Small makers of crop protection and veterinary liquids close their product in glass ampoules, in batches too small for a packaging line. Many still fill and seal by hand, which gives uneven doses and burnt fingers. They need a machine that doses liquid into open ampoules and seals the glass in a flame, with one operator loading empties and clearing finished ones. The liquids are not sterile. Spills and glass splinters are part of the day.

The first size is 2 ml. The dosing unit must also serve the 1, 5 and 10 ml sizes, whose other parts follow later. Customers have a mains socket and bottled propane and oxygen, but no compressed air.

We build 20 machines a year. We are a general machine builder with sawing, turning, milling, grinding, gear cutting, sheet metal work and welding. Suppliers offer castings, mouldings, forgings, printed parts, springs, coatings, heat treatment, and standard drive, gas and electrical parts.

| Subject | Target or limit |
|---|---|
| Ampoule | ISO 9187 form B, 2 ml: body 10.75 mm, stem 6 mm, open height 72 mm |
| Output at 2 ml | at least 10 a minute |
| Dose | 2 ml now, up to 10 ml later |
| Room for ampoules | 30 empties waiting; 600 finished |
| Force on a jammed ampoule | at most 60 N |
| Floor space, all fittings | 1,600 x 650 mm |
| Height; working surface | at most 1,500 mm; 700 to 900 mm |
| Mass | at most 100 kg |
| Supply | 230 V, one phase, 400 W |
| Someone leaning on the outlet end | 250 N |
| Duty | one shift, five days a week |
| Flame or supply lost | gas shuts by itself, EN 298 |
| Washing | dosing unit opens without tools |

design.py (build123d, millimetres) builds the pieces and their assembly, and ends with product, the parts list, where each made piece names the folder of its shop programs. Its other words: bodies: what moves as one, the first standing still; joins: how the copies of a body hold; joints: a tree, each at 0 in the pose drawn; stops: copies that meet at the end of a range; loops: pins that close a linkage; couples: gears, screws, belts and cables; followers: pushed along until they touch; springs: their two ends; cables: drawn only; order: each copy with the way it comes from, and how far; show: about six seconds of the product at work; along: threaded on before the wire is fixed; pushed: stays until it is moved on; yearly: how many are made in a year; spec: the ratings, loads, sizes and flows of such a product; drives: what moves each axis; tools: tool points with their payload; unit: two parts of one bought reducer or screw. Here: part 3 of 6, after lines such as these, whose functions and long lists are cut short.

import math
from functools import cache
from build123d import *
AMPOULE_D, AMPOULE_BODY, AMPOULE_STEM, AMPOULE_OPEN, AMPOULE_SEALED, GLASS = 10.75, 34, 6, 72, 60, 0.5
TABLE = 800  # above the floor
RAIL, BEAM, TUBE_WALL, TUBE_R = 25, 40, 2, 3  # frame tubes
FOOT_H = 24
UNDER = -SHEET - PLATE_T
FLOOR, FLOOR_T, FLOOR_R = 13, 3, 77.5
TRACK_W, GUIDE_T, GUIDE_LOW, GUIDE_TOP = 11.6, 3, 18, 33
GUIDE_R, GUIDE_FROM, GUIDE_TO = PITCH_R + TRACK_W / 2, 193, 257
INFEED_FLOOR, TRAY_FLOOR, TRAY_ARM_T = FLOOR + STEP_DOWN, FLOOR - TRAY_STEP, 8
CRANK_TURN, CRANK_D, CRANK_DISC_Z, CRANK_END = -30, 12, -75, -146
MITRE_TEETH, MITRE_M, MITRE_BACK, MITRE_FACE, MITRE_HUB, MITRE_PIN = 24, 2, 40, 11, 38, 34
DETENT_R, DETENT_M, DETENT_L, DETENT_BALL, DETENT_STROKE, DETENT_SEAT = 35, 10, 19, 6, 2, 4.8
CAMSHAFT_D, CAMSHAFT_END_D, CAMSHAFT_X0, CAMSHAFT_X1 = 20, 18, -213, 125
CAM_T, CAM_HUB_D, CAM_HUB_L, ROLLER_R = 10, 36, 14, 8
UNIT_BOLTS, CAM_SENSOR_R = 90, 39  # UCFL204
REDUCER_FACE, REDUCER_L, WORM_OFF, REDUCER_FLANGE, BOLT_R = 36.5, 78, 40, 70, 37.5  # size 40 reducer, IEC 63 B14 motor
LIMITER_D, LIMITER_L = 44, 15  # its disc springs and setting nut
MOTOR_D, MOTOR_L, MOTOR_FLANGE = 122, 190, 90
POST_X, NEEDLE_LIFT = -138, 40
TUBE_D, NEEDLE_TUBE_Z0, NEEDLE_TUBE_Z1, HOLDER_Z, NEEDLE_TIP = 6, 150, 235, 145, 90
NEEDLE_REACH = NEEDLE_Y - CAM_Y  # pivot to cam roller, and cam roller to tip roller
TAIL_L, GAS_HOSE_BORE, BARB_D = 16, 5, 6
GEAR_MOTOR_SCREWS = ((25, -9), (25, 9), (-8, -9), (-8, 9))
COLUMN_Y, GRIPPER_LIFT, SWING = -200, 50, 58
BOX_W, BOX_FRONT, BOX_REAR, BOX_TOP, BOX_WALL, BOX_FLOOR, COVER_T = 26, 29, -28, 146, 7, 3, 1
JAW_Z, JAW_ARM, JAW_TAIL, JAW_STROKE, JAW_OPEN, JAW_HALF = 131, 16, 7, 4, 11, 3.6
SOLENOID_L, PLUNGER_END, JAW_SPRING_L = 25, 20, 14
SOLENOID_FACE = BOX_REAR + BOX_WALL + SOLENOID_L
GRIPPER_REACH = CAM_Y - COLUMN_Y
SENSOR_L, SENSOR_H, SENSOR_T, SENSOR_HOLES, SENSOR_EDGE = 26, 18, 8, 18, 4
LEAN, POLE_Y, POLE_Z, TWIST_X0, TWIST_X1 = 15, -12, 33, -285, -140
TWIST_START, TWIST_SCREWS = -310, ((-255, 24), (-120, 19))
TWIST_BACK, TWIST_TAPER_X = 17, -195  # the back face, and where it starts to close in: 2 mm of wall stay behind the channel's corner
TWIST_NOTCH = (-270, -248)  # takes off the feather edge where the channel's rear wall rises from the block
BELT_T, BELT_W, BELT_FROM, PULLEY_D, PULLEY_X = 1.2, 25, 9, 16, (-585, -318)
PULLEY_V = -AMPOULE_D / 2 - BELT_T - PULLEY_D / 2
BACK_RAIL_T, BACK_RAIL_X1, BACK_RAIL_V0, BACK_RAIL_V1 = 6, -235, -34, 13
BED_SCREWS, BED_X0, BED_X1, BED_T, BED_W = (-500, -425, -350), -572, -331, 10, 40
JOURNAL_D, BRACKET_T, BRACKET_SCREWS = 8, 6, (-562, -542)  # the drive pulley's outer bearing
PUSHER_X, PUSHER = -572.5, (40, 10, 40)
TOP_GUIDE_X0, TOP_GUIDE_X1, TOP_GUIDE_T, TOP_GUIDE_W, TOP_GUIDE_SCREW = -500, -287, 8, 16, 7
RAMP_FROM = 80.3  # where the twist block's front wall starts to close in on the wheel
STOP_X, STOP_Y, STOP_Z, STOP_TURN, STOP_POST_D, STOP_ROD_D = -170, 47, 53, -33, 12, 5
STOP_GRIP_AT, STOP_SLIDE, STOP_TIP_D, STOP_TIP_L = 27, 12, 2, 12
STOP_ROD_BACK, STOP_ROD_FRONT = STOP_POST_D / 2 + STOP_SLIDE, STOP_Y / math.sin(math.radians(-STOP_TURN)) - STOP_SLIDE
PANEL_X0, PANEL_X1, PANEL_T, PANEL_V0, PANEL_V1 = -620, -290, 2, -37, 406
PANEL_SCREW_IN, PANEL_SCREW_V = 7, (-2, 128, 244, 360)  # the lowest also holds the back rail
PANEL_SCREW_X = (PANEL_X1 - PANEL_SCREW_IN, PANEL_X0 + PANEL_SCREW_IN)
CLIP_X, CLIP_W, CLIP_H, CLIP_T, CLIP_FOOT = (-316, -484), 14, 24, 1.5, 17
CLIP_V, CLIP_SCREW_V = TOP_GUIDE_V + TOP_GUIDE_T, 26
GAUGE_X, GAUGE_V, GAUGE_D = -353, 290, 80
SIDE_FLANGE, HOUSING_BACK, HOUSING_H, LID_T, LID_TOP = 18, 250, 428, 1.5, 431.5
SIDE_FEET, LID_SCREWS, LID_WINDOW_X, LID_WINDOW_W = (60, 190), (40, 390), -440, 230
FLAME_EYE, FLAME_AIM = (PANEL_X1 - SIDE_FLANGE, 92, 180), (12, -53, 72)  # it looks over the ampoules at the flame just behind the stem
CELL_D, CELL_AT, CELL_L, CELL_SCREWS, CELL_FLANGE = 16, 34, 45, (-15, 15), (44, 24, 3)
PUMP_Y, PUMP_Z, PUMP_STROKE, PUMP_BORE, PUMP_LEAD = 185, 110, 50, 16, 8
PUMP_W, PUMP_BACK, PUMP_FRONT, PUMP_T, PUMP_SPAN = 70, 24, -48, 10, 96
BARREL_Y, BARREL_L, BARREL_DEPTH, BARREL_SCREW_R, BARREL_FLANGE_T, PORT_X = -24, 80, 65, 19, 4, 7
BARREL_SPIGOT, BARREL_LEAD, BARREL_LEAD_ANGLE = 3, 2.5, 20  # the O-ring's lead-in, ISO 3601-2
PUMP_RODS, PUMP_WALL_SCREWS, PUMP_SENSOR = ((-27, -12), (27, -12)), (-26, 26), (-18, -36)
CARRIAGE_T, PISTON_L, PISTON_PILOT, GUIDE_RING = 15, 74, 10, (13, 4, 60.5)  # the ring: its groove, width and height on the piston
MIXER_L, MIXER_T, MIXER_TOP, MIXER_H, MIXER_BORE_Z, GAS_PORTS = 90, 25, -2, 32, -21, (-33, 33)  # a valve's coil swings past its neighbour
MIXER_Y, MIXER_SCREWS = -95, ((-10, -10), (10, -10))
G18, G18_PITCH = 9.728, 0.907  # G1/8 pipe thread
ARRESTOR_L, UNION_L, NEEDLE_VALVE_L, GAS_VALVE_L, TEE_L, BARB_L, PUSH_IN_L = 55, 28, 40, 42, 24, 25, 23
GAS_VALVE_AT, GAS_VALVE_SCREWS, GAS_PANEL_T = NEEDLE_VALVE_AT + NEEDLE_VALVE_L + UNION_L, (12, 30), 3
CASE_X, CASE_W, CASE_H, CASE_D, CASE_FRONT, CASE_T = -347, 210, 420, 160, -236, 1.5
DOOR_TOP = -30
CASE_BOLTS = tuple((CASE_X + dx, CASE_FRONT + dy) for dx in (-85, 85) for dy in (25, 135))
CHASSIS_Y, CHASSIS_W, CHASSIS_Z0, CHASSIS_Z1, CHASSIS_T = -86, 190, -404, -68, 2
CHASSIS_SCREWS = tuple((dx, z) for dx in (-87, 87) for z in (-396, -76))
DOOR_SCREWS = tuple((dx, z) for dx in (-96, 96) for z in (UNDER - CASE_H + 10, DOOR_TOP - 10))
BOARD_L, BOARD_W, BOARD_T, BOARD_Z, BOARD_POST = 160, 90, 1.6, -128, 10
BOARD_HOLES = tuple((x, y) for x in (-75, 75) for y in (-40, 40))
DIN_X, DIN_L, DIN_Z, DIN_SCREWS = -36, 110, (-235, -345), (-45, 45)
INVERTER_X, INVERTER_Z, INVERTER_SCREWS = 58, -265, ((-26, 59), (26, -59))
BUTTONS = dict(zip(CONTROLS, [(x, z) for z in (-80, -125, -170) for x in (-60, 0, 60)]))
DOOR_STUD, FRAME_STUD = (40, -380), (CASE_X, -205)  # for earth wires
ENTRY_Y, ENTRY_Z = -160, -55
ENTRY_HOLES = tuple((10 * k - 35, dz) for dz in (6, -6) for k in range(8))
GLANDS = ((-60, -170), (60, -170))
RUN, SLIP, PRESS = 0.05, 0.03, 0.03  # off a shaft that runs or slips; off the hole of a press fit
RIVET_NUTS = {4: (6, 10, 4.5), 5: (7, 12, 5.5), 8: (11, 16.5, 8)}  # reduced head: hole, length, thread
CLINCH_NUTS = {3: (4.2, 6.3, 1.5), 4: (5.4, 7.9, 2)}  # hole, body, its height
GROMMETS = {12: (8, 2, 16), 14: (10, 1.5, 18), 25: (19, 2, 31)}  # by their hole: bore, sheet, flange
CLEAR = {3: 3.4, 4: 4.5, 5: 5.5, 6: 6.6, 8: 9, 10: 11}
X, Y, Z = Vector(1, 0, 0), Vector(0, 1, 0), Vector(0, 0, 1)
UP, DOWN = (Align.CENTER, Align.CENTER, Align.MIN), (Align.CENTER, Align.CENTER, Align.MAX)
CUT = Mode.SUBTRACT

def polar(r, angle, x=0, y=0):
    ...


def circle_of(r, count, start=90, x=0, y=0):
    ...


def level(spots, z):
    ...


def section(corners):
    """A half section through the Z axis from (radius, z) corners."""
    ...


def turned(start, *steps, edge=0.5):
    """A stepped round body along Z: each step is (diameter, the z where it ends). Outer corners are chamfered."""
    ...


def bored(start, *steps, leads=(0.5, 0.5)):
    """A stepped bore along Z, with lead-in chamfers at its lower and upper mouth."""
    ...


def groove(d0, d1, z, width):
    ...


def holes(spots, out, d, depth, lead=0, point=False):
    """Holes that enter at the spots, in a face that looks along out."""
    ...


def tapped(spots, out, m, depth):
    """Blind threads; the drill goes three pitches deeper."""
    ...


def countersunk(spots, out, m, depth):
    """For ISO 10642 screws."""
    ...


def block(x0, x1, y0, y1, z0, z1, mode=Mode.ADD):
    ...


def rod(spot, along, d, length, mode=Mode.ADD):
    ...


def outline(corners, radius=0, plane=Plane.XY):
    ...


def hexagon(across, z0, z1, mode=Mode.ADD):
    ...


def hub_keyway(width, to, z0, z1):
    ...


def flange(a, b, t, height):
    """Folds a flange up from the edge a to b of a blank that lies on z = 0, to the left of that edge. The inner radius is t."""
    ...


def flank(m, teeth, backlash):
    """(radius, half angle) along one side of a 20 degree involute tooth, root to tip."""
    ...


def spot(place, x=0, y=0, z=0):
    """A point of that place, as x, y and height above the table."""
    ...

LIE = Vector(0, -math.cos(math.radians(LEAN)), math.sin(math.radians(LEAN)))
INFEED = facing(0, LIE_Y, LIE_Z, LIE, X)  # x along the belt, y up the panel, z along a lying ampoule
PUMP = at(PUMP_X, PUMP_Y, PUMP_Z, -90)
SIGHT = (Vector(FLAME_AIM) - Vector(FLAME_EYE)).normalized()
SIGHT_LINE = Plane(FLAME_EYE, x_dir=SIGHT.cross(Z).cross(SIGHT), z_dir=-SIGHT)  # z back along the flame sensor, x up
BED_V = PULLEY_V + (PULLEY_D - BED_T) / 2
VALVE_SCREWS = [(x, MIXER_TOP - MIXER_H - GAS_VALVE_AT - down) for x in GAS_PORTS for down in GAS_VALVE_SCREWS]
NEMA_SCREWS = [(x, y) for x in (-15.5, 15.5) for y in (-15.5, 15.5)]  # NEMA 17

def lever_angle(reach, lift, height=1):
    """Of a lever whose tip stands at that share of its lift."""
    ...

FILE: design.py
def make_stop_post():
    with BuildPart() as post:
        turned(0, (STOP_POST_D, STOP_Z + 9.5))
        tapped([(0, 0, 0)], -Z, 5, 13)
        holes([(STOP_POST_D / 2, 0, STOP_Z)], X, STOP_ROD_D + 0.1, STOP_POST_D)
        holes([(0, 0, STOP_Z + 9.5)], Z, 5, 9.5)
    return post.part


def make_stop_rod():
    """Slid forward by its grip until its tail is flush with the post, its tip stands on the row's centre line between two necks and holds the row back."""
    with BuildPart() as stop:
        turned(-STOP_ROD_BACK, (STOP_ROD_D, STOP_ROD_FRONT - STOP_TIP_L), (STOP_TIP_D, STOP_ROD_FRONT))
    return stop.part


def make_stop_grip():
    with BuildPart() as grip:
        turned(0, (18, 8))
        groove(12, 19, 3, 2)
        bored(0, (STOP_ROD_D - PRESS, 8), leads=(0.3, 0.3))
    return grip.part


# ---------------------------------------------------------------- infeed and housing


def twist(x):
    """Degrees that an ampoule at x still leans toward the operator."""
    return (90 - LEAN) * min(1, max(0, (TWIST_X1 - x) / (TWIST_X1 - TWIST_X0)))


def twisted(x):
    """The place of an ampoule's bottom in the infeed, z along the ampoule."""
    return Pos(x, POLE_Y, POLE_Z) * Rot(twist(x), 0, 0) * Pos(0, -POLE_Y, INFEED_FLOOR - POLE_Z)


def make_twist_block():
    end, wall = -FLOOR_R - 0.8, AMPOULE_D / 2
    ramp = [(-RAMP_FROM, -wall), polar(GUIDE_R, GUIDE_FROM - 0.5)]
    channel = lambda x: twisted(x) * outline([(-wall, 0), (wall + 1, 0), (wall + 1, 60), (-wall, 60)], plane=Plane.YZ)
    with BuildPart() as track:
        extrude(outline([(TWIST_START, -25), (TWIST_X0, -25), (TWIST_X1, -10), (end, -10), (end, 11), (TWIST_X1, 11), (TWIST_TAPER_X, TWIST_BACK), (TWIST_START, TWIST_BACK)]), 44, dir=Z)
        extrude(outline([(TWIST_X0, 44), (TWIST_X1 + 20, GUIDE_TOP + 2), (0, GUIDE_TOP + 2), (0, 50), (TWIST_X0, 50)], plane=Plane.XZ), 50, both=True, mode=CUT)
        with BuildSketch():
            with Locations(*[(x, y - 5) for x, y in TWIST_SCREWS]):
                SlotCenterToCenter(10, 14, 90)
        extrude(amount=6)  # ears
        extrude(channel(TWIST_X0), TWIST_X0 - TWIST_START, dir=-X, mode=CUT)
        loft([channel(TWIST_X0 + (TWIST_X1 - TWIST_X0) * k / 8) for k in range(9)], mode=CUT)
        extrude(channel(TWIST_X1), -TWIST_X1, dir=X, mode=CUT)
        # The ramp reaches between the discs and presses a half-entered ampoule home
        extrude(outline([*ramp, (ramp[1][0], -wall)], plane=Plane.XY.offset(INFEED_FLOOR)), 30, dir=Z, mode=CUT)
        extrude(outline([*ramp, polar(GUIDE_R + 5, GUIDE_FROM - 0.5), (-90, -10), (-90, -wall - 1)], plane=Plane.XY.offset(GUIDE_LOW)), GUIDE_TOP - GUIDE_LOW, dir=Z)
        with Locations(Pos(0, 0, -TABLE) * INFEED):
            block(TWIST_START - 1, PANEL_X1 + 2, -60, 30, -30, 0.5, CUT)  # clear of the back rail
            block(TWIST_START - 1, BACK_RAIL_X1 + 2, 3, 30, -30, 0.5, CUT)
            block(*TWIST_NOTCH, -2, 30, -30, 10, CUT)
            with Locations((PULLEY_X[1], PULLEY_V, 0)):
                Cylinder(PULLEY_D / 2 + BELT_T + 1.5, 100, mode=CUT)
        holes(level(TWIST_SCREWS, 6), Z, CLEAR[4] + 0.5, 6)
    return track.part


def make_back_rail():
    t = BACK_RAIL_T
    with BuildPart() as rail:
        extrude(outline([(PANEL_X0, BACK_RAIL_V0), (PANEL_X1, BACK_RAIL_V0), (PANEL_X1, 4.5), (BACK_RAIL_X1, 4.5), (BACK_RAIL_X1, BACK_RAIL_V1), (PANEL_X0, BACK_RAIL_V1)], 3), t, dir=Z)
        countersunk([(x, PANEL_SCREW_V[0], t) for x in PANEL_SCREW_X], Z, 4, t)
        holes([(PULLEY_X[0], PULLEY_V, t)], Z, 11, t)
        countersunk([(PULLEY_X[0] + x, PULLEY_V + y, t) for x, y in GEAR_MOTOR_SCREWS], Z, 3, t)
        holes([(PULLEY_X[1], PULLEY_V, t)], Z, 6, t)
        holes([(x, BED_V, t) for x in BED_SCREWS], Z, CLEAR[4], t)
    return rail.part


def make_belt_bed():
    with BuildPart() as bed:
        block(BED_X0, BED_X1, -BED_T / 2, BED_T / 2, 0, BED_W)
        tapped([(x, 0, 0) for x in BED_SCREWS], -Z, 4, 13)
        tapped([(x, 0, BED_W) for x in BRACKET_SCREWS], Z, 4, 15)
    return bed.part


def make_drive_pulley():
    with BuildPart() as pulley:
        turned(1, (PULLEY_D + 2, BELT_FROM - 0.5), (PULLEY_D, BELT_FROM + BELT_W + 0.5), (PULLEY_D + 2, BED_W - 0.5), (JOURNAL_D - RUN, BED_W + BRACKET_T + 0.5), edge=0.3)
        holes([(0, 0, 1)], -Z, 6, 8, 0.3)
        holes([(0, 0, 1)], -Z, 5.8, 9.5, point=True)
        holes([(0, -PULLEY_D / 2 - 1, 4.5)], -Y, 3, PULLEY_D / 2 + 1)
    return pulley.part


def make_pulley_bracket():
    """It finds its place from the pulley before it is screwed tight."""
    t, x0, x1 = BRACKET_T, PULLEY_X[0] - 9, BRACKET_SCREWS[1] + 7
    with BuildPart() as bracket:
        extrude(outline([(x0, PULLEY_V - PULLEY_D / 2), (x1, PULLEY_V - PULLEY_D / 2), (x1, PULLEY_V + PULLEY_D / 2 + 0.5), (x0, PULLEY_V + PULLEY_D / 2 + 0.5)], 3), t, dir=Z)
        holes([(PULLEY_X[0], PULLEY_V, t)], Z, JOURNAL_D + 2, t, 0.3)
        holes([(x, BED_V, t) for x in BRACKET_SCREWS], Z, CLEAR[4], t)
    return bracket.part


def make_row_pusher():
    """Laid on the belt behind the last ampoule, it drives the row with 0.6 N of its own, however few are left on the belt."""
    with BuildPart() as pusher:
        block(0, PUSHER[0], 0, PUSHER[1], 0, PUSHER[2])
    return pusher.part


def make_top_guide():
    """Keeps the lying row from buckling; ampoules are slid in under it from the front."""
    with BuildPart() as guide:
        block(TOP_GUIDE_X0, TOP_GUIDE_X1, 0, TOP_GUIDE_T, 0.5, 0.5 + TOP_GUIDE_W)
        holes([(x, TOP_GUIDE_T, TOP_GUIDE_SCREW) for x in CLIP_X], Y, 3, TOP_GUIDE_T)
    return guide.part


def make_idler_pulley():
    with BuildPart() as pulley:
        turned(0.2, (PULLEY_D + 2, BELT_FROM - 0.5), (PULLEY_D, BELT_FROM + BELT_W + 0.5), (PULLEY_D + 2, 39.8), edge=0.3)
        bored(0.2, (8.1, 39.8), leads=(0.3, 0.3))
    return pulley.part


def make_front_panel():
    t = PANEL_T
    notch = [(PULLEY_X[0] - 17, PANEL_V0), (PULLEY_X[0] - 17, PULLEY_V + 18), (PULLEY_X[0] + 74, PULLEY_V + 18), (PULLEY_X[0] + 74, PANEL_V0)]  # for the belt's motor
    with BuildPart() as panel:
        extrude(outline([(PANEL_X0, PANEL_V0), *notch, (PANEL_X1, PANEL_V0), (PANEL_X1, PANEL_V1), (PANEL_X0, PANEL_V1)], 2), t, dir=Z)
        holes([(x, v, t) for x in PANEL_SCREW_X for v in PANEL_SCREW_V], Z, CLEAR[4], t)
        holes([(x, BED_V, t) for x in BED_SCREWS], Z, CLEAR[4], t)
        holes([(PULLEY_X[1], PULLEY_V, t)], Z, 18, t)  # passes a socket for the idler's nut
        holes([(x, CLIP_SCREW_V, t) for x in CLIP_X], Z, CLINCH_NUTS[4][0], t)
        holes([(GAUGE_X, GAUGE_V, t)], Z, 10.5, t)
    return panel.part


def make_hold_down():
    """Its foot carries the top guide, and its slot sets the gap over the ampoules."""
    t = CLIP_T
    with BuildPart() as clip:
        with BuildSketch():
            with Locations((0, 2 * t)):
                Rectangle(CLIP_W, CLIP_H - 2 * t, align=(Align.CENTER, Align.MIN))
            with Locations((0, CLIP_SCREW_V - CLIP_V + 2)):
                SlotCenterToCenter(8, CLEAR[4], 90, mode=CUT)
        extrude(amount=t)
        flange((-CLIP_W / 2, 2 * t), (CLIP_W / 2, 2 * t), t, CLIP_FOOT)
        holes([(0, t, BACK_RAIL_T + TOP_GUIDE_SCREW)], Y, CLEAR[3], t)
    return clip.part


def side_wall():
    """x is the table's y, y the height; the flanges point outward."""
    t, slope = PANEL_T, math.tan(math.radians(LEAN))
    _, y0, z0 = spot(INFEED, 0, 0, -BACK_RAIL_T - 3 * t)
    front = lambda z: (y0 + (z - z0) * slope, z)
    corners = [front(2 * t), (HOUSING_BACK - 2 * t, 2 * t), (HOUSING_BACK - 2 * t, HOUSING_H), front(HOUSING_H)]
    extrude(outline(corners), t, dir=Z)
    flange((corners[0][0] + 12, 2 * t), (corners[1][0] - 4, 2 * t), t, SIDE_FLANGE)  # short, so that the punch fits between the others
    flange(corners[1], corners[2], t, SIDE_FLANGE)
    flange(corners[3], corners[0], t, SIDE_FLANGE)
    out = SIDE_FLANGE - PANEL_SCREW_IN
    holes([(y, 0, out) for y in SIDE_FEET], -Y, CLEAR[4], t)
    holes([(HOUSING_BACK, z, out) for z in LID_SCREWS], X, CLINCH_NUTS[4][0], t)
    holes([(*spot(INFEED, 0, v, -BACK_RAIL_T - t)[1:], out) for v in PANEL_SCREW_V], Vector(LIE.Y, LIE.Z, 0), CLINCH_NUTS[4][0], t)


def make_right_side():
    with BuildPart() as side:
        side_wall()
        holes([(PUMP_Y + x, PUMP_Z + z + PUMP_T / 2, PANEL_T) for x in PUMP_WALL_SCREWS for z in (0, PUMP_SPAN)], Z, CLEAR[4], PANEL_T)
        holes([(*FLAME_EYE[1:], PANEL_T)], Z, CELL_D, PANEL_T)
        holes([(FLAME_EYE[1], FLAME_EYE[2] + dz, PANEL_T) for dz in CELL_SCREWS], Z, 3.2, PANEL_T)
    return side.part


def make_sight_holder():
    """Aims the flame sensor from inside the housing's wall."""
    x, y, z = FLAME_EYE
    with BuildPart() as holder:
        with BuildSketch(SIGHT_LINE.offset(-20)):
            SlotOverall(*CELL_FLANGE[:2])
        extrude(amount=20 + CELL_AT)
        block(x, x + 50, y - 50, y + 50, z - 50, z + 50, CUT)
        holes([SIGHT_LINE.from_local_coords((0, 0, CELL_AT))], -SIGHT, CELL_D + 0.4, CELL_AT + 20)
        holes([SIGHT_LINE.from_local_coords((dx, 0, CELL_AT)) for dx in CELL_SCREWS], -SIGHT, 2.2, 8)
        holes([(x, y, z + dz) for dz in CELL_SCREWS], X, 2.2, 8.5)
    return holder.part


def make_left_side():
    with BuildPart() as side:
        side_wall()
        mirror(about=Plane.YZ, mode=Mode.REPLACE)
    return side.part


HOSE_HOLE = spot(PUMP, PORT_X, BARREL_Y)[:2]


def make_housing_lid():
    t, fold = LID_T, LID_TOP - 2 * LID_T
    with BuildPart() as lid:  # back wall and top; the window passes the bottle, and a hand to the pump
        with BuildSketch():
            with Locations((PANEL_X0, 1)):
                Rectangle(PANEL_X1 - PANEL_X0, fold - 1, align=(Align.MIN, Align.MIN))
            with Locations((LID_WINDOW_X, 195)):
                RectangleRounded(LID_WINDOW_W, 340, 15, mode=CUT)
        extrude(amount=t)
        flange((PANEL_X1, fold), (PANEL_X0, fold), t, HOUSING_BACK + t - spot(INFEED, 0, PANEL_V1, -BACK_RAIL_T - PANEL_T)[1] - 1)
        holes([(x, z, t) for x in PANEL_SCREW_X for z in LID_SCREWS], Z, CLEAR[4], t)
        holes([(HOSE_HOLE[0], LID_TOP, HOUSING_BACK + t - HOSE_HOLE[1])], Y, 14, t)
    return lid.part


# ---------------------------------------------------------------- dosing pump and gas mixer


def pump_block():
    extrude(outline([(-PUMP_W / 2, PUMP_FRONT), (PUMP_W / 2, PUMP_FRONT), (PUMP_W / 2, PUMP_BACK), (-PUMP_W / 2, PUMP_BACK)], 3), PUMP_T, dir=Z)
    tapped([(x, PUMP_BACK, PUMP_T / 2) for x in PUMP_WALL_SCREWS], Y, 4, 11)
    holes(level(PUMP_RODS, PUMP_T), Z, 8, PUMP_T, 0.3)
    for x, y in PUMP_RODS:
        holes([(math.copysign(PUMP_W / 2, x), y, PUMP_T / 2)], X * math.copysign(1, x), 4, PUMP_W / 2 - abs(x))


def make_pump_foot():
    with BuildPart() as foot:
        pump_block()
        holes([(0, 0, PUMP_T)], Z, 22.25, PUMP_T)
        holes(level(NEMA_SCREWS, PUMP_T), Z, CLEAR[3], PUMP_T)
        holes([(*PUMP_SENSOR, PUMP_T)], Z, 8, PUMP_T)  # M8 x 1
    return foot.part


def make_pump_bridge():
    with BuildPart() as bridge:
        pump_block()
        holes([(0, 0, PUMP_T)], Z, 9, PUMP_T)
        holes([(0, BARREL_Y, PUMP_T)], Z, 20, PUMP_T)
        holes(level(circle_of(BARREL_SCREW_R, 2, 0, 0, BARREL_Y), PUMP_T), Z, 4, PUMP_T)
    return bridge.part


def make_pump_rod():
    with BuildPart() as guide:
        turned(0, (8 - RUN, PUMP_SPAN + PUMP_T))
    return guide.part


def make_pump_carriage():
    with BuildPart() as carriage:
        extrude(outline([(-PUMP_W / 2, -22), (-24, -42), (24, -42), (PUMP_W / 2, -22), (PUMP_W / 2, -4), (10, 13), (-10, 13), (-PUMP_W / 2, -4)], 4), CARRIAGE_T, dir=Z)
        holes(level(PUMP_RODS, CARRIAGE_T), Z, 10, CARRIAGE_T, 0.3)
        holes([(0, 0, CARRIAGE_T)], Z, 10.4, CARRIAGE_T)
        holes(level(circle_of(8, 2, 0), CARRIAGE_T), Z, 3, CARRIAGE_T)
        holes([(0, BARREL_Y, CARRIAGE_T)], Z, PISTON_PILOT, CARRIAGE_T, 0.3)
    return carriage.part

def make_pump_barrel():
    """Two thumb screws free it for washing, and a third the piston."""
    low, flare = -BARREL_SPIGOT, BARREL_LEAD * math.tan(math.radians(BARREL_LEAD_ANGLE))
    with BuildPart() as barrel:
        turned(low, (20 - RUN, 0), (48, BARREL_FLANGE_T), (25, BARREL_L))
        bored(low, (PUMP_BORE, BARREL_DEPTH), leads=(0, 0))
        with Locations((0, 0, low)):
            Cone(PUMP_BORE / 2 + flare, PUMP_BORE / 2, BARREL_LEAD, align=UP, mode=CUT)
        holes(level(circle_of(BARREL_SCREW_R, 2, 0), BARREL_FLANGE_T), Z, CLEAR[4], BARREL_FLANGE_T)
        holes([(s * PORT_X, 0, BARREL_L) for s in (-1, 1)], Z, 5, 5.5)
        holes([(s * PORT_X, 0, BARREL_L) for s in (-1, 1)], Z, 4.2, BARREL_L - BARREL_DEPTH + 0.3, point=True)
    return barrel.part


def make_piston():
    """It runs on a PTFE ring; its steel head stays clear of the barrel."""
    root, wide, high = GUIDE_RING
    with BuildPart() as piston:
        turned(1 - CARRIAGE_T, (PISTON_PILOT - SLIP, 0), (14, high - 2.5), (PUMP_BORE - 0.6, PISTON_L))
        tapped([(0, 0, 1 - CARRIAGE_T)], -Z, 5, 13)
        groove(root, PUMP_BORE + 1, high, wide)
        groove(12.6, PUMP_BORE + 1, PISTON_L - 7, 2.65)  # O-ring 12 x 2
    return piston.part


def make_gas_mixer():
    low, mid = MIXER_TOP - MIXER_H, MIXER_T / 2
    with BuildPart() as mixer:
        block(-MIXER_L / 2, MIXER_L / 2, low, MIXER_TOP, 0, MIXER_T)
        holes(level(MIXER_SCREWS, MIXER_T), Z, CLEAR[5], MIXER_T)
        holes([(MIXER_L / 2, MIXER_BORE_Z, mid)], X, 8.5, MIXER_L / 2 - GAS_PORTS[0] + 5, point=True)
        for spots, out in (([(MIXER_L / 2, MIXER_BORE_Z, mid)], X), ([(x, low, mid) for x in GAS_PORTS], -Y)):  # G1/8
            holes(spots, out, G18, 7.5)
            holes(spots, out, 8.8, 10, point=True)
    return mixer.part


def make_gas_panel():
    """Carries the solenoid valves, so that no knock bends the threads above them."""
    low = VALVE_SCREWS[1][1] - 12
    with BuildPart() as panel:
        with BuildSketch():
            with Locations((0, (MIXER_TOP + low) / 2)):
                RectangleRounded(MIXER_L, MIXER_TOP - low, 4)
            with Locations(*VALVE_SCREWS):
                SlotCenterToCenter(4, CLEAR[4], 90, mode=CUT)
        extrude(amount=GAS_PANEL_T)
        holes(level(MIXER_SCREWS, GAS_PANEL_T), Z, CLEAR[5], GAS_PANEL_T)
    return panel.part


# ---------------------------------------------------------------- control box

CHASSIS_M4 = [*[(DIN_X + x, z) for z in DIN_Z for x in DIN_SCREWS], *[(INVERTER_X + x, INVERTER_Z + z) for x, z in INVERTER_SCREWS]]
EARTH_STUD = (70, -380)


def make_chassis():
    t = CHASSIS_T
    with BuildPart() as chassis:
        extrude(outline([(-CHASSIS_W / 2, CHASSIS_Z0), (CHASSIS_W / 2, CHASSIS_Z0), (CHASSIS_W / 2, CHASSIS_Z1), (-CHASSIS_W / 2, CHASSIS_Z1)], 4), t, dir=-Z)
        holes(level(CHASSIS_SCREWS, 0), Z, CLEAR[4], t)
        holes(level([*CHASSIS_M4, EARTH_STUD], 0), Z, CLINCH_NUTS[4][0], t)
        holes([(x, BOARD_Z + y, 0) for x, y in BOARD_HOLES], Z, CLINCH_NUTS[3][0], t)
    return chassis.part


def make_controller_board():
    with BuildPart() as board:
        Box(BOARD_L, BOARD_W, BOARD_T, align=UP)
        holes(level(BOARD_HOLES, BOARD_T), Z, 3.2, BOARD_T)
    return board.part


# ---------------------------------------------------------------- standard parts

CAP_HEAD, BUTTON_HEAD = {3: 5.5, 4: 7, 5: 8.5, 6: 10}, {3: 5.7, 4: 7.6, 5: 9.5, 6: 10.5}
HEXAGON = {3: (5.5, 2.4, 2), 4: (7, 3.2, 2.8), 5: (8, 4.7, 3.5), 6: (10, 5.2, 4), 8: (13, 6.8, 5.3), 10: (16, 8.4, 6.4)}  # across flats, nut, bolt head


@cache
def cap_screw(m, length):  # ISO 4762
    with BuildPart() as screw:
        turned(-length, (m, 0), (CAP_HEAD[m], m), edge=0.1 * m)
        hexagon(0.8 * m, 0.45 * m, m, CUT)
    return screw.part


@cache
def flat_screw(m, length):  # ISO 10642
    with BuildPart() as screw:
        revolve(section([(0, -length), (0.4 * m, -length), (m / 2, 0.1 * m - length), (m / 2, -0.62 * m), (1.12 * m, 0), (0, 0)]), Axis.Z)
        hexagon(0.62 * m, -0.44 * m, 0, CUT)
    return screw.part


@cache
def button_screw(m, length):  # ISO 7380
    r, h = BUTTON_HEAD[m] / 2, 0.55 * m
    with BuildPart() as screw:
        with BuildSketch(Plane.XZ):
            with BuildLine():
                Polyline((0.41 * r, h), (0, h), (0, -length), (0.4 * m, -length), (m / 2, 0.1 * m - length), (m / 2, 0), (r, 0), (r, 0.15 * h))
                RadiusArc((r, 0.15 * h), (0.41 * r, h), -1.1 * r)
            make_face()
        revolve(axis=Axis.Z)
        hexagon(0.62 * m, 0.35 * h, h, CUT)
    return screw.part


@cache
def hex_bolt(m, length):  # ISO 4017
    with BuildPart() as bolt:
        turned(-length, (m, 0))
        hexagon(HEXAGON[m][0], 0, HEXAGON[m][2])
    return bolt.part


@cache
def tapping_screw():  # ISO 7049, 2.9 x 9.5
    with BuildPart() as screw:
        revolve(section([(0, -9.5), (0.3, -9.5), (1.45, -7.2), (1.45, 0), (2.75, 0), (2.75, 1.4), (1.8, 2.4), (0, 2.4)]), Axis.Z)
    return screw.part


@cache
def set_screw(m, length):  # ISO 4026
    with BuildPart() as screw:
        turned(-length, (m, 0), edge=0.1 * m)
        hexagon(m / 2, -0.45 * m, 0, CUT)
    return screw.part


@cache
def nut(m, height=None):  # ISO 4032; thin, ISO 4035
    with BuildPart() as body:
        hexagon(HEXAGON[m][0], 0, height or HEXAGON[m][1])
        rod((0, 0, 0), Z, m, m, CUT)
    return body.part


@cache
def lock_nut(m):  # ISO 10511
    across, height, _ = HEXAGON[m]
    with BuildPart() as body:
        hexagon(across, 0, height)
        turned(height, (0.95 * across, m + 1), edge=0.4)
        rod((0, 0, 0), Z, m, m + 1, CUT)
    return body.part


@cache
def sleeve(bore, outer, length):
    """Washers, spacers, plain bushes and the rings of bearings."""
    with BuildPart() as ring:
        with BuildSketch():
            Circle(outer / 2)
            Circle(bore / 2, mode=CUT)
        extrude(amount=length)
    return ring.part


@cache
def dowel(d, length):  # ISO 2338
    with BuildPart() as pin:
        turned(0, (d, length), edge=0.1 * d)
    return pin.part


@cache
def key(width, length):  # DIN 6885 A; it stands on x = 0
    with BuildPart() as body:
        with BuildSketch(Plane((0, 0, 0), x_dir=Z, z_dir=X)):
            SlotOverall(length, width)
        extrude(amount=width)
    return body.part


@cache
def circlip(inner, outer, t, gap):  # DIN 471, 472 and 6799, as seated
    with BuildPart() as ring:
        with BuildSketch():
            Circle(outer / 2)
            Circle(inner / 2, mode=CUT)
            Rectangle(gap, outer, align=(Align.CENTER, Align.MAX), mode=CUT)
        extrude(amount=t)
    return ring.part


@cache
def shoulder_screw(length):  # ISO 7379, 8 mm, M6
    with BuildPart() as screw:
        turned(-11, (6, 0), (8 - SLIP, length), (13, length + 5.5), edge=0.3)
        hexagon(4, length + 2.2, length + 5.5, CUT)
    return screw.part


@cache
def standoff(m, length):
    """Hexagon, with a stud of 6 below and a thread of 8 in its top."""
    with BuildPart() as post:
        hexagon(CAP_HEAD[m], 0, length)
        rod((0, 0, 0), -Z, m, 6)
        holes([(0, 0, length)], Z, m, 8)
    return post.part


@cache
def grommet(hole):
    bore, t, outer = GROMMETS[hole]
    with BuildPart() as ring:
        for z in (0, -t - 2):
            rod((0, 0, z), Z, outer, 2)
        fillet(ring.edges().filter_by(GeomType.CIRCLE), 0.8)
        rod((0, 0, -t), Z, hole, t)
        holes([(0, 0, 2)], Z, bore, t + 4)
        fillet(ring.edges().filter_by(GeomType.CIRCLE).filter_by(lambda edge: abs(edge.radius - bore / 2) < 0.01), 0.4)
    return ring.part


def make_flanged_bush():
    with BuildPart() as bush:
        turned(-9, (18, 0), (24, 3))
        bored(-9, (CRANK_D + 0.02, 3), leads=(0.3, 0.3))
    return bush.part


def make_lip_seal():
    with BuildPart() as seal:
        revolve(section([(11.5, 0), (17.5, 0), (17.5, 7), (15.5, 7), (15.5, 2), (12.2, 2), (12.2, 6.6), (11.6, 6.6), (10, 5), (11.5, 2)]), Axis.Z)
    return seal.part


def make_o_ring():
    with BuildPart() as ring:
        Torus(7, 1)
    return ring.part


def make_tube_plug():
    with BuildPart() as plug:
        with BuildSketch():
            RectangleRounded(BEAM, BEAM, TUBE_R)
        extrude(amount=4)
        with BuildSketch():
            RectangleRounded(BEAM - 2 * TUBE_WALL, BEAM - 2 * TUBE_WALL, TUBE_R - TUBE_WALL)
            Rectangle(BEAM - 10, BEAM - 10, mode=CUT)
        extrude(amount=-14)
    return plug.part


def make_rivet_nut():
    with BuildPart() as body:
        turned(-20, (13, 0), (19, 2), edge=0.3)
        bored(-20, (10, -10), (10.5, 2), leads=(0, 0))
    return body.part


@cache
def flush_nut(m):
    """Blind rivet nut with a reduced head, sunk into the tube's face at z = 0."""
    hole, length, threaded = RIVET_NUTS[m]
    with BuildPart() as body:
        revolve(section([(0, -length), (hole / 2, -length), (hole / 2, -0.5), (hole / 2 + 0.5, 0), (0, 0)]), Axis.Z)
        bored(-length, (m, threaded - length), (1.12 * m, 0), leads=(0, 0))
    return body.part


@cache
def clinch_nut(m):
    """Its shank is pressed into the sheet below z = 0."""
    hole, outer, height = CLINCH_NUTS[m]
    with BuildPart() as body:
        turned(-0.9, (hole, 0), (outer, height), edge=0)
        bored(-0.9, (m, height), leads=(0, 0))
    return body.part


def make_levelling_foot():
    with BuildPart() as foot:
        revolve(section([(0, 0), (25, 0), (25, 5), (10, FOOT_H - 7), (0, FOOT_H - 7)]), Axis.Z)
        hexagon(14, FOOT_H - 7, FOOT_H)
        turned(FOOT_H, (10, FOOT_H + 50))
    return foot.part


# ---------------------------------------------------------------- bought drive parts


def make_follower_stud():  # KR16 cam follower; z = 0 bears on the lever
    with BuildPart() as stud:
        turned(-16, (6, 0), (11, 0.55), (8, 11.65), (11, 12.2), edge=0.1)
    return stud.part


def make_follower_roller():
    with BuildPart() as roller:
        turned(0.6, (2 * ROLLER_R, 11.6), edge=0.3)
        bored(0.6, (8.05, 11.6), leads=(0, 0))
    return roller.part


def make_detent_body():
    """Ball plunger; its nose is at z = 0 and looks along +z."""
    r = DETENT_BALL / 2
    lip = 0.12 * r
    with BuildPart() as body:
        turned(-DETENT_L, (DETENT_M, 0), edge=0.8)
        holes([(0, 0, 0)], Z, 2 * math.sqrt(r**2 - (r - DETENT_STROKE - lip) ** 2) + 0.04, lip)  # rolled in, keeps the ball
        holes([(0, 0, -lip)], Z, DETENT_BALL + 0.1, 0.6 * DETENT_L)
        block(-DETENT_M, DETENT_M, -0.8, 0.8, -DETENT_L, 2 - DETENT_L, CUT)
    return body.part


def make_detent_ball():
    with BuildPart() as ball:
        with Locations((0, 0, DETENT_STROKE - DETENT_BALL / 2)):
            Sphere(DETENT_BALL / 2)
    return ball.part


def make_mitre_circlip():  # DIN 471, 20 x 1.2
    inner, back, lug, gap, eye = 9.5, 2.6, 4, 3.6, 2
    across = (gap + lug) / 2
    down = math.sqrt((inner + lug - eye) ** 2 - across**2)
    with BuildPart() as ring:
        with BuildSketch() as flat:
            with Locations((0, 0.2 * back)):
                Circle(inner + 0.8 * back)
            with Locations((-across, -0.6 * inner), (across, -0.6 * inner)):
                Rectangle(lug, inner + lug, align=(Align.CENTER, Align.MAX))
            Circle(inner + lug, mode=Mode.INTERSECT)
            Circle(inner, mode=CUT)
            Rectangle(gap, inner + 2 * lug, align=(Align.CENTER, Align.MAX), mode=CUT)
            fillet(flat.vertices(), 0.15 * back)
            with Locations((-across, -down), (across, -down)):
                Circle(eye / 2, mode=CUT)
        extrude(amount=1.2)
    return ring.part


def mitre_gear(bore, first_tooth):
    """The cones' apex is at the origin, the hub toward +Z."""
    pitch, c = MITRE_M * MITRE_TEETH / 2, math.sqrt(0.5)
    cone = pitch / c
    toe, root = 1 - MITRE_FACE / cone, -1.25 * MITRE_M
    side = [(r * math.sin(a), r * math.cos(a) - cone) for r, a in flank(MITRE_M, MITRE_TEETH / c, 0.2)]
    tooth = [(side[0][0], root - 0.5), *side, *[(-w, h) for w, h in side[::-1]], (-side[0][0], root - 0.5)]
    ends = [outline([(k * w, k * h) for w, h in tooth], plane=Plane((k * pitch, 0, k * pitch), x_dir=Y, z_dir=(-1, 0, -1))) for k in (1, toe)]
    one = loft(ends, ruled=True, mode=Mode.PRIVATE)
    heel = (pitch + root * c, pitch - root * c)
    revolve(section([(0, toe * heel[1]), (toe * heel[0], toe * heel[1]), heel, (MITRE_HUB / 2, heel[0] + heel[1] - MITRE_HUB / 2), (MITRE_HUB / 2, MITRE_BACK), (0, MITRE_BACK)]), Axis.Z)
    with PolarLocations(0, MITRE_TEETH, first_tooth):
        add(one)
    holes([(0, 0, MITRE_BACK)], Z, bore, MITRE_BACK)


def make_shaft_mitre_gear():
    with BuildPart() as gear:
        mitre_gear(CAMSHAFT_D, 0)
        hub_keyway(6, CAMSHAFT_D / 2 + 2.8, 0, MITRE_BACK)
        holes([(0, MITRE_HUB / 2, MITRE_PIN)], Y, 6, MITRE_HUB / 2)
    return gear.part


def make_crank_mitre_gear():
    with BuildPart() as gear:
        mitre_gear(CRANK_D, 180 / MITRE_TEETH)
        holes([(0, MITRE_HUB / 2, MITRE_PIN)], Y, 4, MITRE_HUB)
    return gear.part


def make_bearing_unit():  # UCFL204
    with BuildPart() as unit:
        with BuildSketch():
            with BuildLine():
                CenterArc((0, 0), 30, 0, 360)
                for s in (-1, 1):
                    CenterArc((s * UNIT_BOLTS / 2, 0), 11.5, 0, 360)
            make_hull()
        extrude(amount=12)
        turned(0, (60, 25.5), edge=2)
        bored(0, (34, 6), (28.3, 24), (34, 25.5), leads=(0, 0))
        holes([(s * UNIT_BOLTS / 2, 0, 12) for s in (-1, 1)], Z, 12, 12)
    return unit.part


def make_bearing_unit_ring():
    with BuildPart() as ring:
        turned(2.3, (28.2, 33.3))
        bored(2.3, (CAMSHAFT_D, 33.3))
        holes([(14.1, 0, 29.3)], X, 6, 14.1)
    return ring.part


def make_reducer_case():
    """Size 40 worm reducer: the hollow shaft along Z, the motor's flange toward -X."""
    with BuildPart() as case:
        turned(-REDUCER_FACE, (87, -32), (94, 32), (87, REDUCER_FACE), (60 - RUN, REDUCER_L / 2), edge=1)
        rod((55, WORM_OFF, 0), -X, 50, 55 + REDUCER_FLANGE)
        rod((-REDUCER_FLANGE, WORM_OFF, 0), X, MOTOR_FLANGE, 5)
        holes([(-REDUCER_FLANGE, WORM_OFF, 0)], -X, 60, 3)
        holes([(-REDUCER_FLANGE, WORM_OFF, 0)], -X, 19.1, REDUCER_FLANGE + 45)
        holes([(-REDUCER_FLANGE, y, z) for y, z in circle_of(BOLT_R, 4, 45, WORM_OFF)], -X, CLEAR[5], 5)
        bored(-REDUCER_L / 2, (30.1, -8.1), (61.2, 8.1), (30.1, REDUCER_L / 2), leads=(0, 0))
        holes(level(circle_of(BOLT_R, 4, 45), REDUCER_FACE), Z, 6, 11)
    return case.part


def make_reducer_wheel():
    start = -REDUCER_L / 2 - LIMITER_L
    with BuildPart() as wheel:
        turned(start, (LIMITER_D, -REDUCER_L / 2), (30, -8), (60, 8), (30, REDUCER_L / 2))
        bored(start, (CAMSHAFT_END_D, REDUCER_L / 2), leads=(0, 0.5))
        hub_keyway(6, CAMSHAFT_END_D / 2 + 2.8, start, REDUCER_L / 2)
    return wheel.part


def make_reducer_worm():
    """z = 0 is the motor's flange."""
    with BuildPart() as worm:
        turned(3.5, (19, REDUCER_FLANGE + 44.9))
        holes([(0, 0, 3.5)], -Z, 11, 22)
        hub_keyway(4, 7.3, 3.5, 25.5)
    return worm.part


MOTOR_BOX = (0, MOTOR_D / 2 + 38, -60)  # middle of the terminal box's lid


def make_motor():  # IEC 63 B14
    with BuildPart() as motor:
        turned(-MOTOR_L, (MOTOR_D, -135), (MOTOR_D - 20, -24), (MOTOR_D - 14, -16), (70, -9), (MOTOR_FLANGE, 0), (60 - RUN, 2.5), edge=2)
        with Locations((0, 0, -80)), PolarLocations(MOTOR_D / 2 - 6.5, 24):
            Box(11, 3, 110)  # cooling fins
        block(-38, 38, 40, MOTOR_BOX[1], MOTOR_BOX[2] - 38, MOTOR_BOX[2] + 38)
        holes([(0, 0, 2.5)], Z, 12.1, 22)
        holes(level(circle_of(BOLT_R, 4, 45), 0), Z, 5, 8.5)
    return motor.part


def make_motor_shaft():
    with BuildPart() as shaft:
        turned(-19.4, (12, 0), (11, 23))
        block(0, 7, -2, 2, 5, 21)
    return shaft.part


GEAR_MOTOR_TAIL = (62.5, -3.8, -12.5)  # where the leads leave


def make_gear_motor():
    """24 V worm gear motor 46 x 32; the shaft stands on the mounting face."""
    with BuildPart() as motor:
        with BuildSketch():
            with Locations((8.5, 0)):
                RectangleRounded(46, 32, 3)
        extrude(amount=-25)
        rod(GEAR_MOTOR_TAIL, -X, 24.4, 31)
        rod((0, 0, 0), Z, 10, 0.8)
        holes([(0, 0, 0.8)], Z, 6.05, 20.8)
        holes(level(GEAR_MOTOR_SCREWS, 0), Z, 3, 5)
    return motor.part


def make_gear_motor_shaft():
    with BuildPart() as shaft:
        turned(-19.9, (6, 14), edge=0.3)
        block(-3, 3, 2.5, 3, 2, 14, CUT)
    return shaft.part


def make_stepper():  # NEMA 17
    with BuildPart() as motor:
        block(-21.15, 21.15, -21.15, 21.15, -40, 0)
        chamfer(motor.edges().filter_by(Axis.Z), 3.5)
        rod((0, 0, 0), Z, 22, 2)
        holes([(0, 0, 2)], Z, 8.05, 32)
        holes(level(NEMA_SCREWS, 0), Z, 3, 4.5)
    return motor.part


def make_stepper_shaft():
    with BuildPart() as shaft:
        turned(-29.9, (8, 0), (5, 24), edge=0.3)
        block(-3, 3, 2, 3, 9, 24, CUT)
    return shaft.part


def make_lead_screw():  # Tr8 x 8
    with BuildPart() as screw:
        turned(-29.9, (8, 100))
    return screw.part


def make_lead_nut():
    with BuildPart() as body:
        turned(-3.5, (22, 0), (10.2, 11.5), edge=0.3)
        bored(-3.5, (8.1, 11.5), leads=(0, 0))
        holes(level(circle_of(8, 2, 0), 0), Z, CLEAR[3], 3.5)
    return body.part


def make_solenoid():
    back = BOX_REAR + BOX_WALL
    with BuildPart() as coil_case:
        turned(back, (19.8, SOLENOID_FACE))
        holes([(0, 0, SOLENOID_FACE)], Z, 7.1, 12 + JAW_STROKE)
        holes([(0, 0, back)], -Z, 6, 8)
    return coil_case.part


def make_plunger():
    with BuildPart() as plunger:
        turned(SOLENOID_FACE - 12, (7, PLUNGER_END), edge=0.2)
        groove(5, 8, SOLENOID_FACE + JAW_SPRING_L, 0.75)  # DIN 6799
        holes([(0, 0, PLUNGER_END)], Z, 3, 7.5)
    return plunger.part


def make_belt():
    with BuildPart() as belt:
        with BuildSketch(Plane.XY.offset(BELT_FROM)):
            with Locations((sum(PULLEY_X) / 2, PULLEY_V)):
                SlotCenterToCenter(PULLEY_X[1] - PULLEY_X[0], PULLEY_D + 2 * BELT_T)
                SlotCenterToCenter(PULLEY_X[1] - PULLEY_X[0], PULLEY_D, mode=CUT)
        extrude(amount=BELT_W)
    return belt.part


# ---------------------------------------------------------------- sensors, fittings and glass

PROBE_L = 50


def make_probe():
    """M8 x 1 sensor; its face is at z = 0."""
    with BuildPart() as probe:
        turned(-PROBE_L, (8, 0), edge=0.3)
    return probe.part


def make_flame_sensor():
    """Ultraviolet cell; its flange bears on z = 0 and it looks along -Z."""
    length, wide, t = CELL_FLANGE
    with BuildPart() as cell:
        turned(-20, (CELL_D, 0), (CELL_D + 4, CELL_L))
        with BuildSketch():
            SlotOverall(length, wide)
        extrude(amount=t)
        holes([(dx, 0, t) for dx in CELL_SCREWS], Z, 3.2, t)
    return cell.part


def make_block_sensor():
    with BuildPart() as sensor:
        with BuildSketch():
            with Locations((0, SENSOR_EDGE - SENSOR_H / 2)):
                RectangleRounded(SENSOR_L, SENSOR_H, 1.5)
        extrude(amount=SENSOR_T)
        holes([(s * SENSOR_HOLES / 2, 0, SENSOR_T) for s in (-1, 1)], Z, 3.2, SENSOR_T)
    return sensor.part


def make_cannula():
    cone = HOLDER_Z - 8
    with BuildPart() as needle:
        revolve(section([(0, NEEDLE_TIP), (0.8, NEEDLE_TIP), (0.8, cone - 7), (2, cone - 5), (3, cone - 3), (3, HOLDER_Z - 2), (3.6, HOLDER_Z - 2), (3.6, HOLDER_Z - 1), (0, HOLDER_Z - 1)]), Axis.Z)
        revolve(section([(0, NEEDLE_TIP), (0.55, NEEDLE_TIP), (0.55, cone - 3), (1.97, cone - 1), (2.24, HOLDER_Z), (0, HOLDER_Z)]), Axis.Z, mode=CUT)
    return needle.part


CUFF_D, CUFF_L = 10.5, 16


def make_hose_cuff():
    """The end of a hose, stretched over its tube."""
    with BuildPart() as cuff:
        turned(-CUFF_L, (CUFF_D, 0), edge=0.8)
        bored(-CUFF_L, (TUBE_D, 0), leads=(0, 0))
    return cuff.part


def make_hose_tie():
    with BuildPart() as tie:
        rod((0, 0, 0), Z, CUFF_D + 2, 2.5)
        block(0, CUFF_D / 2 + 5, -2, 2, -0.75, 3.25)
        block(0, CUFF_D / 2 + 9, -0.5, 0.5, 0, 2.5)
        rod((0, 0, -1), Z, CUFF_D, 5, CUT)
    return tie.part


def make_hose_clamp():
    with BuildPart() as clamp:
        rod((0, 0, 0), Z, CUFF_D + 1.2, 5)
        block(0, CUFF_D / 2 + 3, -2.5, 2.5, 0, 5)
        rod((0, 0, 0), Z, CUFF_D, 5, CUT)
    return clamp.part


VALVE_L = 26


def make_check_valve():
    with BuildPart() as valve:
        turned(-5, (5, 0), (8, 16), (6.5, VALVE_L), edge=0.3)
        hexagon(8, 0, 6)
        bored(-5, (2.5, VALVE_L), leads=(0, 0))
    return valve.part


def ports(length):
    """A G1/8 stud below z = 0, a G1/8 socket at the far end, and the way between them."""
    rod((0, 0, 0), -Z, G18, 7)
    bored(-7, (4, length - 8), (G18, length), leads=(0, 0))


def make_arrestor():
    with BuildPart() as arrestor:
        turned(0, (20, ARRESTOR_L), edge=1)
        hexagon(20, 0, 10)
        ports(ARRESTOR_L)
    return arrestor.part


def make_gas_union():
    with BuildPart() as union:
        hexagon(14, 0, UNION_L)
        hexagon(17, 7, 19)
        ports(UNION_L)
    return union.part


def make_needle_valve():
    with BuildPart() as valve:
        hexagon(16, 0, NEEDLE_VALVE_L)
        rod((0, 0, NEEDLE_VALVE_L / 2), X, 12, 24)
        rod((24, 0, NEEDLE_VALVE_L / 2), X, 24, 12)
        ports(NEEDLE_VALVE_L)
    return valve.part


def make_gas_valve():
    with BuildPart() as valve:
        block(-MIXER_T / 2, 14, -11, 11, 0, GAS_VALVE_L)
        rod((14, 0, GAS_VALVE_L / 2), X, 28, 34)
        ports(GAS_VALVE_L)
        holes([(-MIXER_T / 2, 0, z) for z in GAS_VALVE_SCREWS], -X, 4, 7)
    return valve.part


def make_gauge_tee():
    with BuildPart() as tee:
        hexagon(14, 0, TEE_L)
        rod((0, 0, TEE_L / 2 - 1), -X, 9, PUSH_IN_L)
        rod((0, 0, TEE_L / 2 - 1), -X, 4, PUSH_IN_L, CUT)
        ports(TEE_L)
    return tee.part


def make_gauge_fitting():
    with BuildPart() as fitting:
        hexagon(13, 0, 11)
        turned(11, (10, PUSH_IN_L))
        bored(0, (G18, 8), (4, PUSH_IN_L), leads=(0, 0))
    return fitting.part


def make_hose_barb():
    with BuildPart() as barb:
        hexagon(14, 0, 5)
        turned(-7, (G18, 0), (GAS_HOSE_BORE, 17), (BARB_D, 19), (GAS_HOSE_BORE, 21), (BARB_D, 23), (GAS_HOSE_BORE, BARB_L), edge=0.2)
        bored(-7, (3.5, BARB_L), leads=(0, 0))
    return barb.part


def make_gauge():
    with BuildPart() as gauge:
        turned(-16, (G18, 0), (GAUGE_D - 4, 22), (GAUGE_D, 28), edge=1)
        holes([(0, 0, 28)], Z, GAUGE_D - 8, 2)
    return gauge.part


def make_gauge_nut():
    with BuildPart() as body:
        hexagon(14, 0, 5)
        rod((0, 0, 0), Z, G18, 5, CUT)
    return body.part


BOTTLE_H = 225


def make_bottle():
    with BuildPart() as bottle:
        revolve(section([(0, 0), (48, 0), (50, 3), (50, 150), (42, 175), (22, 195), (22, BOTTLE_H), (18, BOTTLE_H), (18, 193), (39, 173), (47, 149), (47, 4), (0, 4)]), Axis.Z)
    return bottle.part


def ampoule_side(less):
    """From the foot over shoulder, neck and bulb to the stem."""
    r = AMPOULE_D / 2 - less
    Polyline((0, less), (r - 0.6, less), (r, less + 0.6), (r, AMPOULE_BODY))
    Spline((r, AMPOULE_BODY), (2.9 - less, AMPOULE_BODY + 6), (3.9 - less, AMPOULE_BODY + 11), (AMPOULE_STEM / 2 - less, AMPOULE_BODY + 20), tangents=((0, 1), (0, 1)))


def make_open_ampoule():
    with BuildPart() as ampoule:
        for less, mode in ((0, Mode.ADD), (GLASS, CUT)):
            with BuildSketch(Plane.XZ):
                with BuildLine():
                    ampoule_side(less)
                    Polyline((AMPOULE_STEM / 2 - less, AMPOULE_BODY + 20), (AMPOULE_STEM / 2 - less, AMPOULE_OPEN), (0, AMPOULE_OPEN), (0, less))
                make_face()
            revolve(axis=Axis.Z, mode=mode)
    return ampoule.part


def make_sealed_ampoule():
    r = AMPOULE_STEM / 2
    with BuildPart() as ampoule:
        with BuildSketch(Plane.XZ):
            with BuildLine():
                ampoule_side(0)
                Line((r, AMPOULE_BODY + 20), (r, AMPOULE_SEALED - r))
                RadiusArc((r, AMPOULE_SEALED - r), (0, AMPOULE_SEALED), -r)
                Line((0, AMPOULE_SEALED), (0, 0))
            make_face()
        revolve(axis=Axis.Z)
    return ampoule.part


# ---------------------------------------------------------------- bought electrics

CASE_LOW, CASE_SIDE = UNDER - CASE_H, CASE_X + CASE_W / 2
ENTRY_SCREWS, LUG_T = (-46, 46), 1.6
# x on its rail, width, depth and rail
MODULES = {"breaker": (-40, 18, 70, 0), "contactor": (-12, 36, 62, 0), "safety relay": (20, 22.5, 100, 0), "burner control": (43.5, 22.5, 100, 0),
           "supply": (-19, 70, 58, 1), "terminals": (34, 31, 42, 1)}
MODULE_H, INVERTER = 88, (68, 132, 102)


def make_control_case():
    t, x0, x1, back = CASE_T, CASE_X - CASE_W / 2, CASE_SIDE, CASE_FRONT + CASE_D
    with BuildPart() as case:
        block(x0, x1, CASE_FRONT, back, CASE_LOW, UNDER)
        block(x0 + t, x1 - t, CASE_FRONT + 3, back - t, CASE_LOW + t, UNDER - t, CUT)
        block(x0 + t, x1 - t, CASE_FRONT, back - t, CASE_LOW + 18, DOOR_TOP - 18, CUT)
        for dx, z in CHASSIS_SCREWS:
            rod((CASE_X + dx, CHASSIS_Y + CHASSIS_T, z), Y, 10, back - t - CHASSIS_Y - CHASSIS_T)
        holes([(CASE_X + dx, CHASSIS_Y + CHASSIS_T, z) for dx, z in CHASSIS_SCREWS], -Y, 4, 6.5)
        holes([(CASE_X + dx, CASE_FRONT, z) for dx, z in DOOR_SCREWS], -Y, 4, 3)
        holes(level(CASE_BOLTS, UNDER), Z, CLEAR[6], t)
        holes([(*FRAME_STUD, UNDER)], Z, CLEAR[4], t)
        holes([(CASE_X + dx, y, CASE_LOW) for dx, y in GLANDS], -Z, 16, t)
        block(x1 - t, x1, ENTRY_Y - 39, ENTRY_Y + 39, ENTRY_Z - 12, ENTRY_Z + 12, CUT)
        holes([(x1, ENTRY_Y + dy, ENTRY_Z) for dy in ENTRY_SCREWS], X, 4, t)
    return case.part


def make_control_door():
    with BuildPart() as door:
        block(-CASE_W / 2, CASE_W / 2, CASE_LOW, DOOR_TOP, -CASE_T, 0)
        holes(level(DOOR_SCREWS, 0), Z, CLEAR[4], CASE_T)
        holes(level(BUTTONS.values(), 0), Z, 22.3, CASE_T)
        rod((*DOOR_STUD, -CASE_T), -Z, 4, 7)
    return door.part


def make_entry_plate():
    with BuildPart() as plate:
        with BuildSketch():
            RectangleRounded(104, 36, 5)
        extrude(amount=5)
        holes(level(ENTRY_HOLES, 5), Z, 6, 5)
        holes([(dy, 0, 5) for dy in ENTRY_SCREWS], Z, CLEAR[4], 5)
    return plate.part


def make_gland():  # M16
    with BuildPart() as gland:
        turned(-8, (16, 0), (15.2, 5.5), (21.2, 25), edge=1)
        hexagon(19, 0, 3.5)
        bored(-8, (8.5, 25), leads=(0, 0))
    return gland.part


def make_earth_lug():  # ring terminal 2.5 mm2, M4
    with BuildPart() as lug:
        rod((0, 0, 0), Z, 8, LUG_T)
        block(0, 8, -2.1, 2.1, 0, LUG_T)
        rod((7, 0, 2.1), X, 4.2, 7)
        holes([(0, 0, LUG_T)], Z, 4.3, LUG_T)
        holes([(14, 0, 2.1)], X, 2.6, 6.5)
    return lug.part


def make_din_rail():  # TH35
    with BuildPart() as rail:
        half = [(13.5, 0), (13.5, 6.5), (17.5, 6.5), (17.5, 7.5), (12.5, 7.5), (12.5, 1)]
        extrude(outline([*half, *[(-y, z) for y, z in half[::-1]]], plane=Plane.YZ), DIN_L / 2, both=True)
        holes([(x, 0, 1) for x in DIN_SCREWS], Z, CLEAR[4], 1)
    return rail.part


def rail_module(name):
    _, width, depth, _ = MODULES[name]
    with BuildPart() as module:
        catch = [(15, 7.5), (15, 20), (17.5, 20), (17.5, 6.5), (16.9, 6.5), (17.9, 4), (18.7, 4), (18.7, 20), (20.5, 20)]
        half = [*catch, (20.5, 4), (MODULE_H / 2, 4), (MODULE_H / 2, depth - 18), (22.5, depth - 18), (22.5, depth)]
        extrude(outline([*half, *[(-y, z) for y, z in half[::-1]]], plane=Plane.YZ), width / 2, both=True)
    return module.part


def make_inverter():
    w, h, deep = INVERTER
    with BuildPart() as inverter:
        block(-w / 2, w / 2, -h / 2, h / 2, 0, 4)
        block(-w / 2, w / 2, 14 - h / 2, h / 2 - 14, 4, deep)
        holes(level(INVERTER_SCREWS, 4), Z, CLEAR[4], 4)
    return inverter.part


def operator(*head):
    """The front part of a 22 mm panel switch."""
    with BuildPart() as button:
        turned(-14, (22, 0), *head, edge=1)
    return button.part


def make_mains_plug():  # CEE 7/7
    with BuildPart() as plug:
        turned(0, (14, 18), (26, 36), (36.5, 54), edge=2)
        for s in (-1, 1):
            rod((s * 9.5, 0, 54), Z, 4.8, 19)
    return plug.part


def make_contact_block():
    with BuildPart() as contacts:
        block(-15, 15, -20, 20, -45, -CASE_T)
        holes([(0, 0, -CASE_T)], Z, 22, 14)
    return contacts.part


# ---------------------------------------------------------------- where the pieces go

NEEDLE_SWING, GRIPPER_SWING = math.degrees(lever_angle(NEEDLE_REACH, NEEDLE_LIFT)), math.degrees(lever_angle(GRIPPER_REACH, GRIPPER_LIFT))
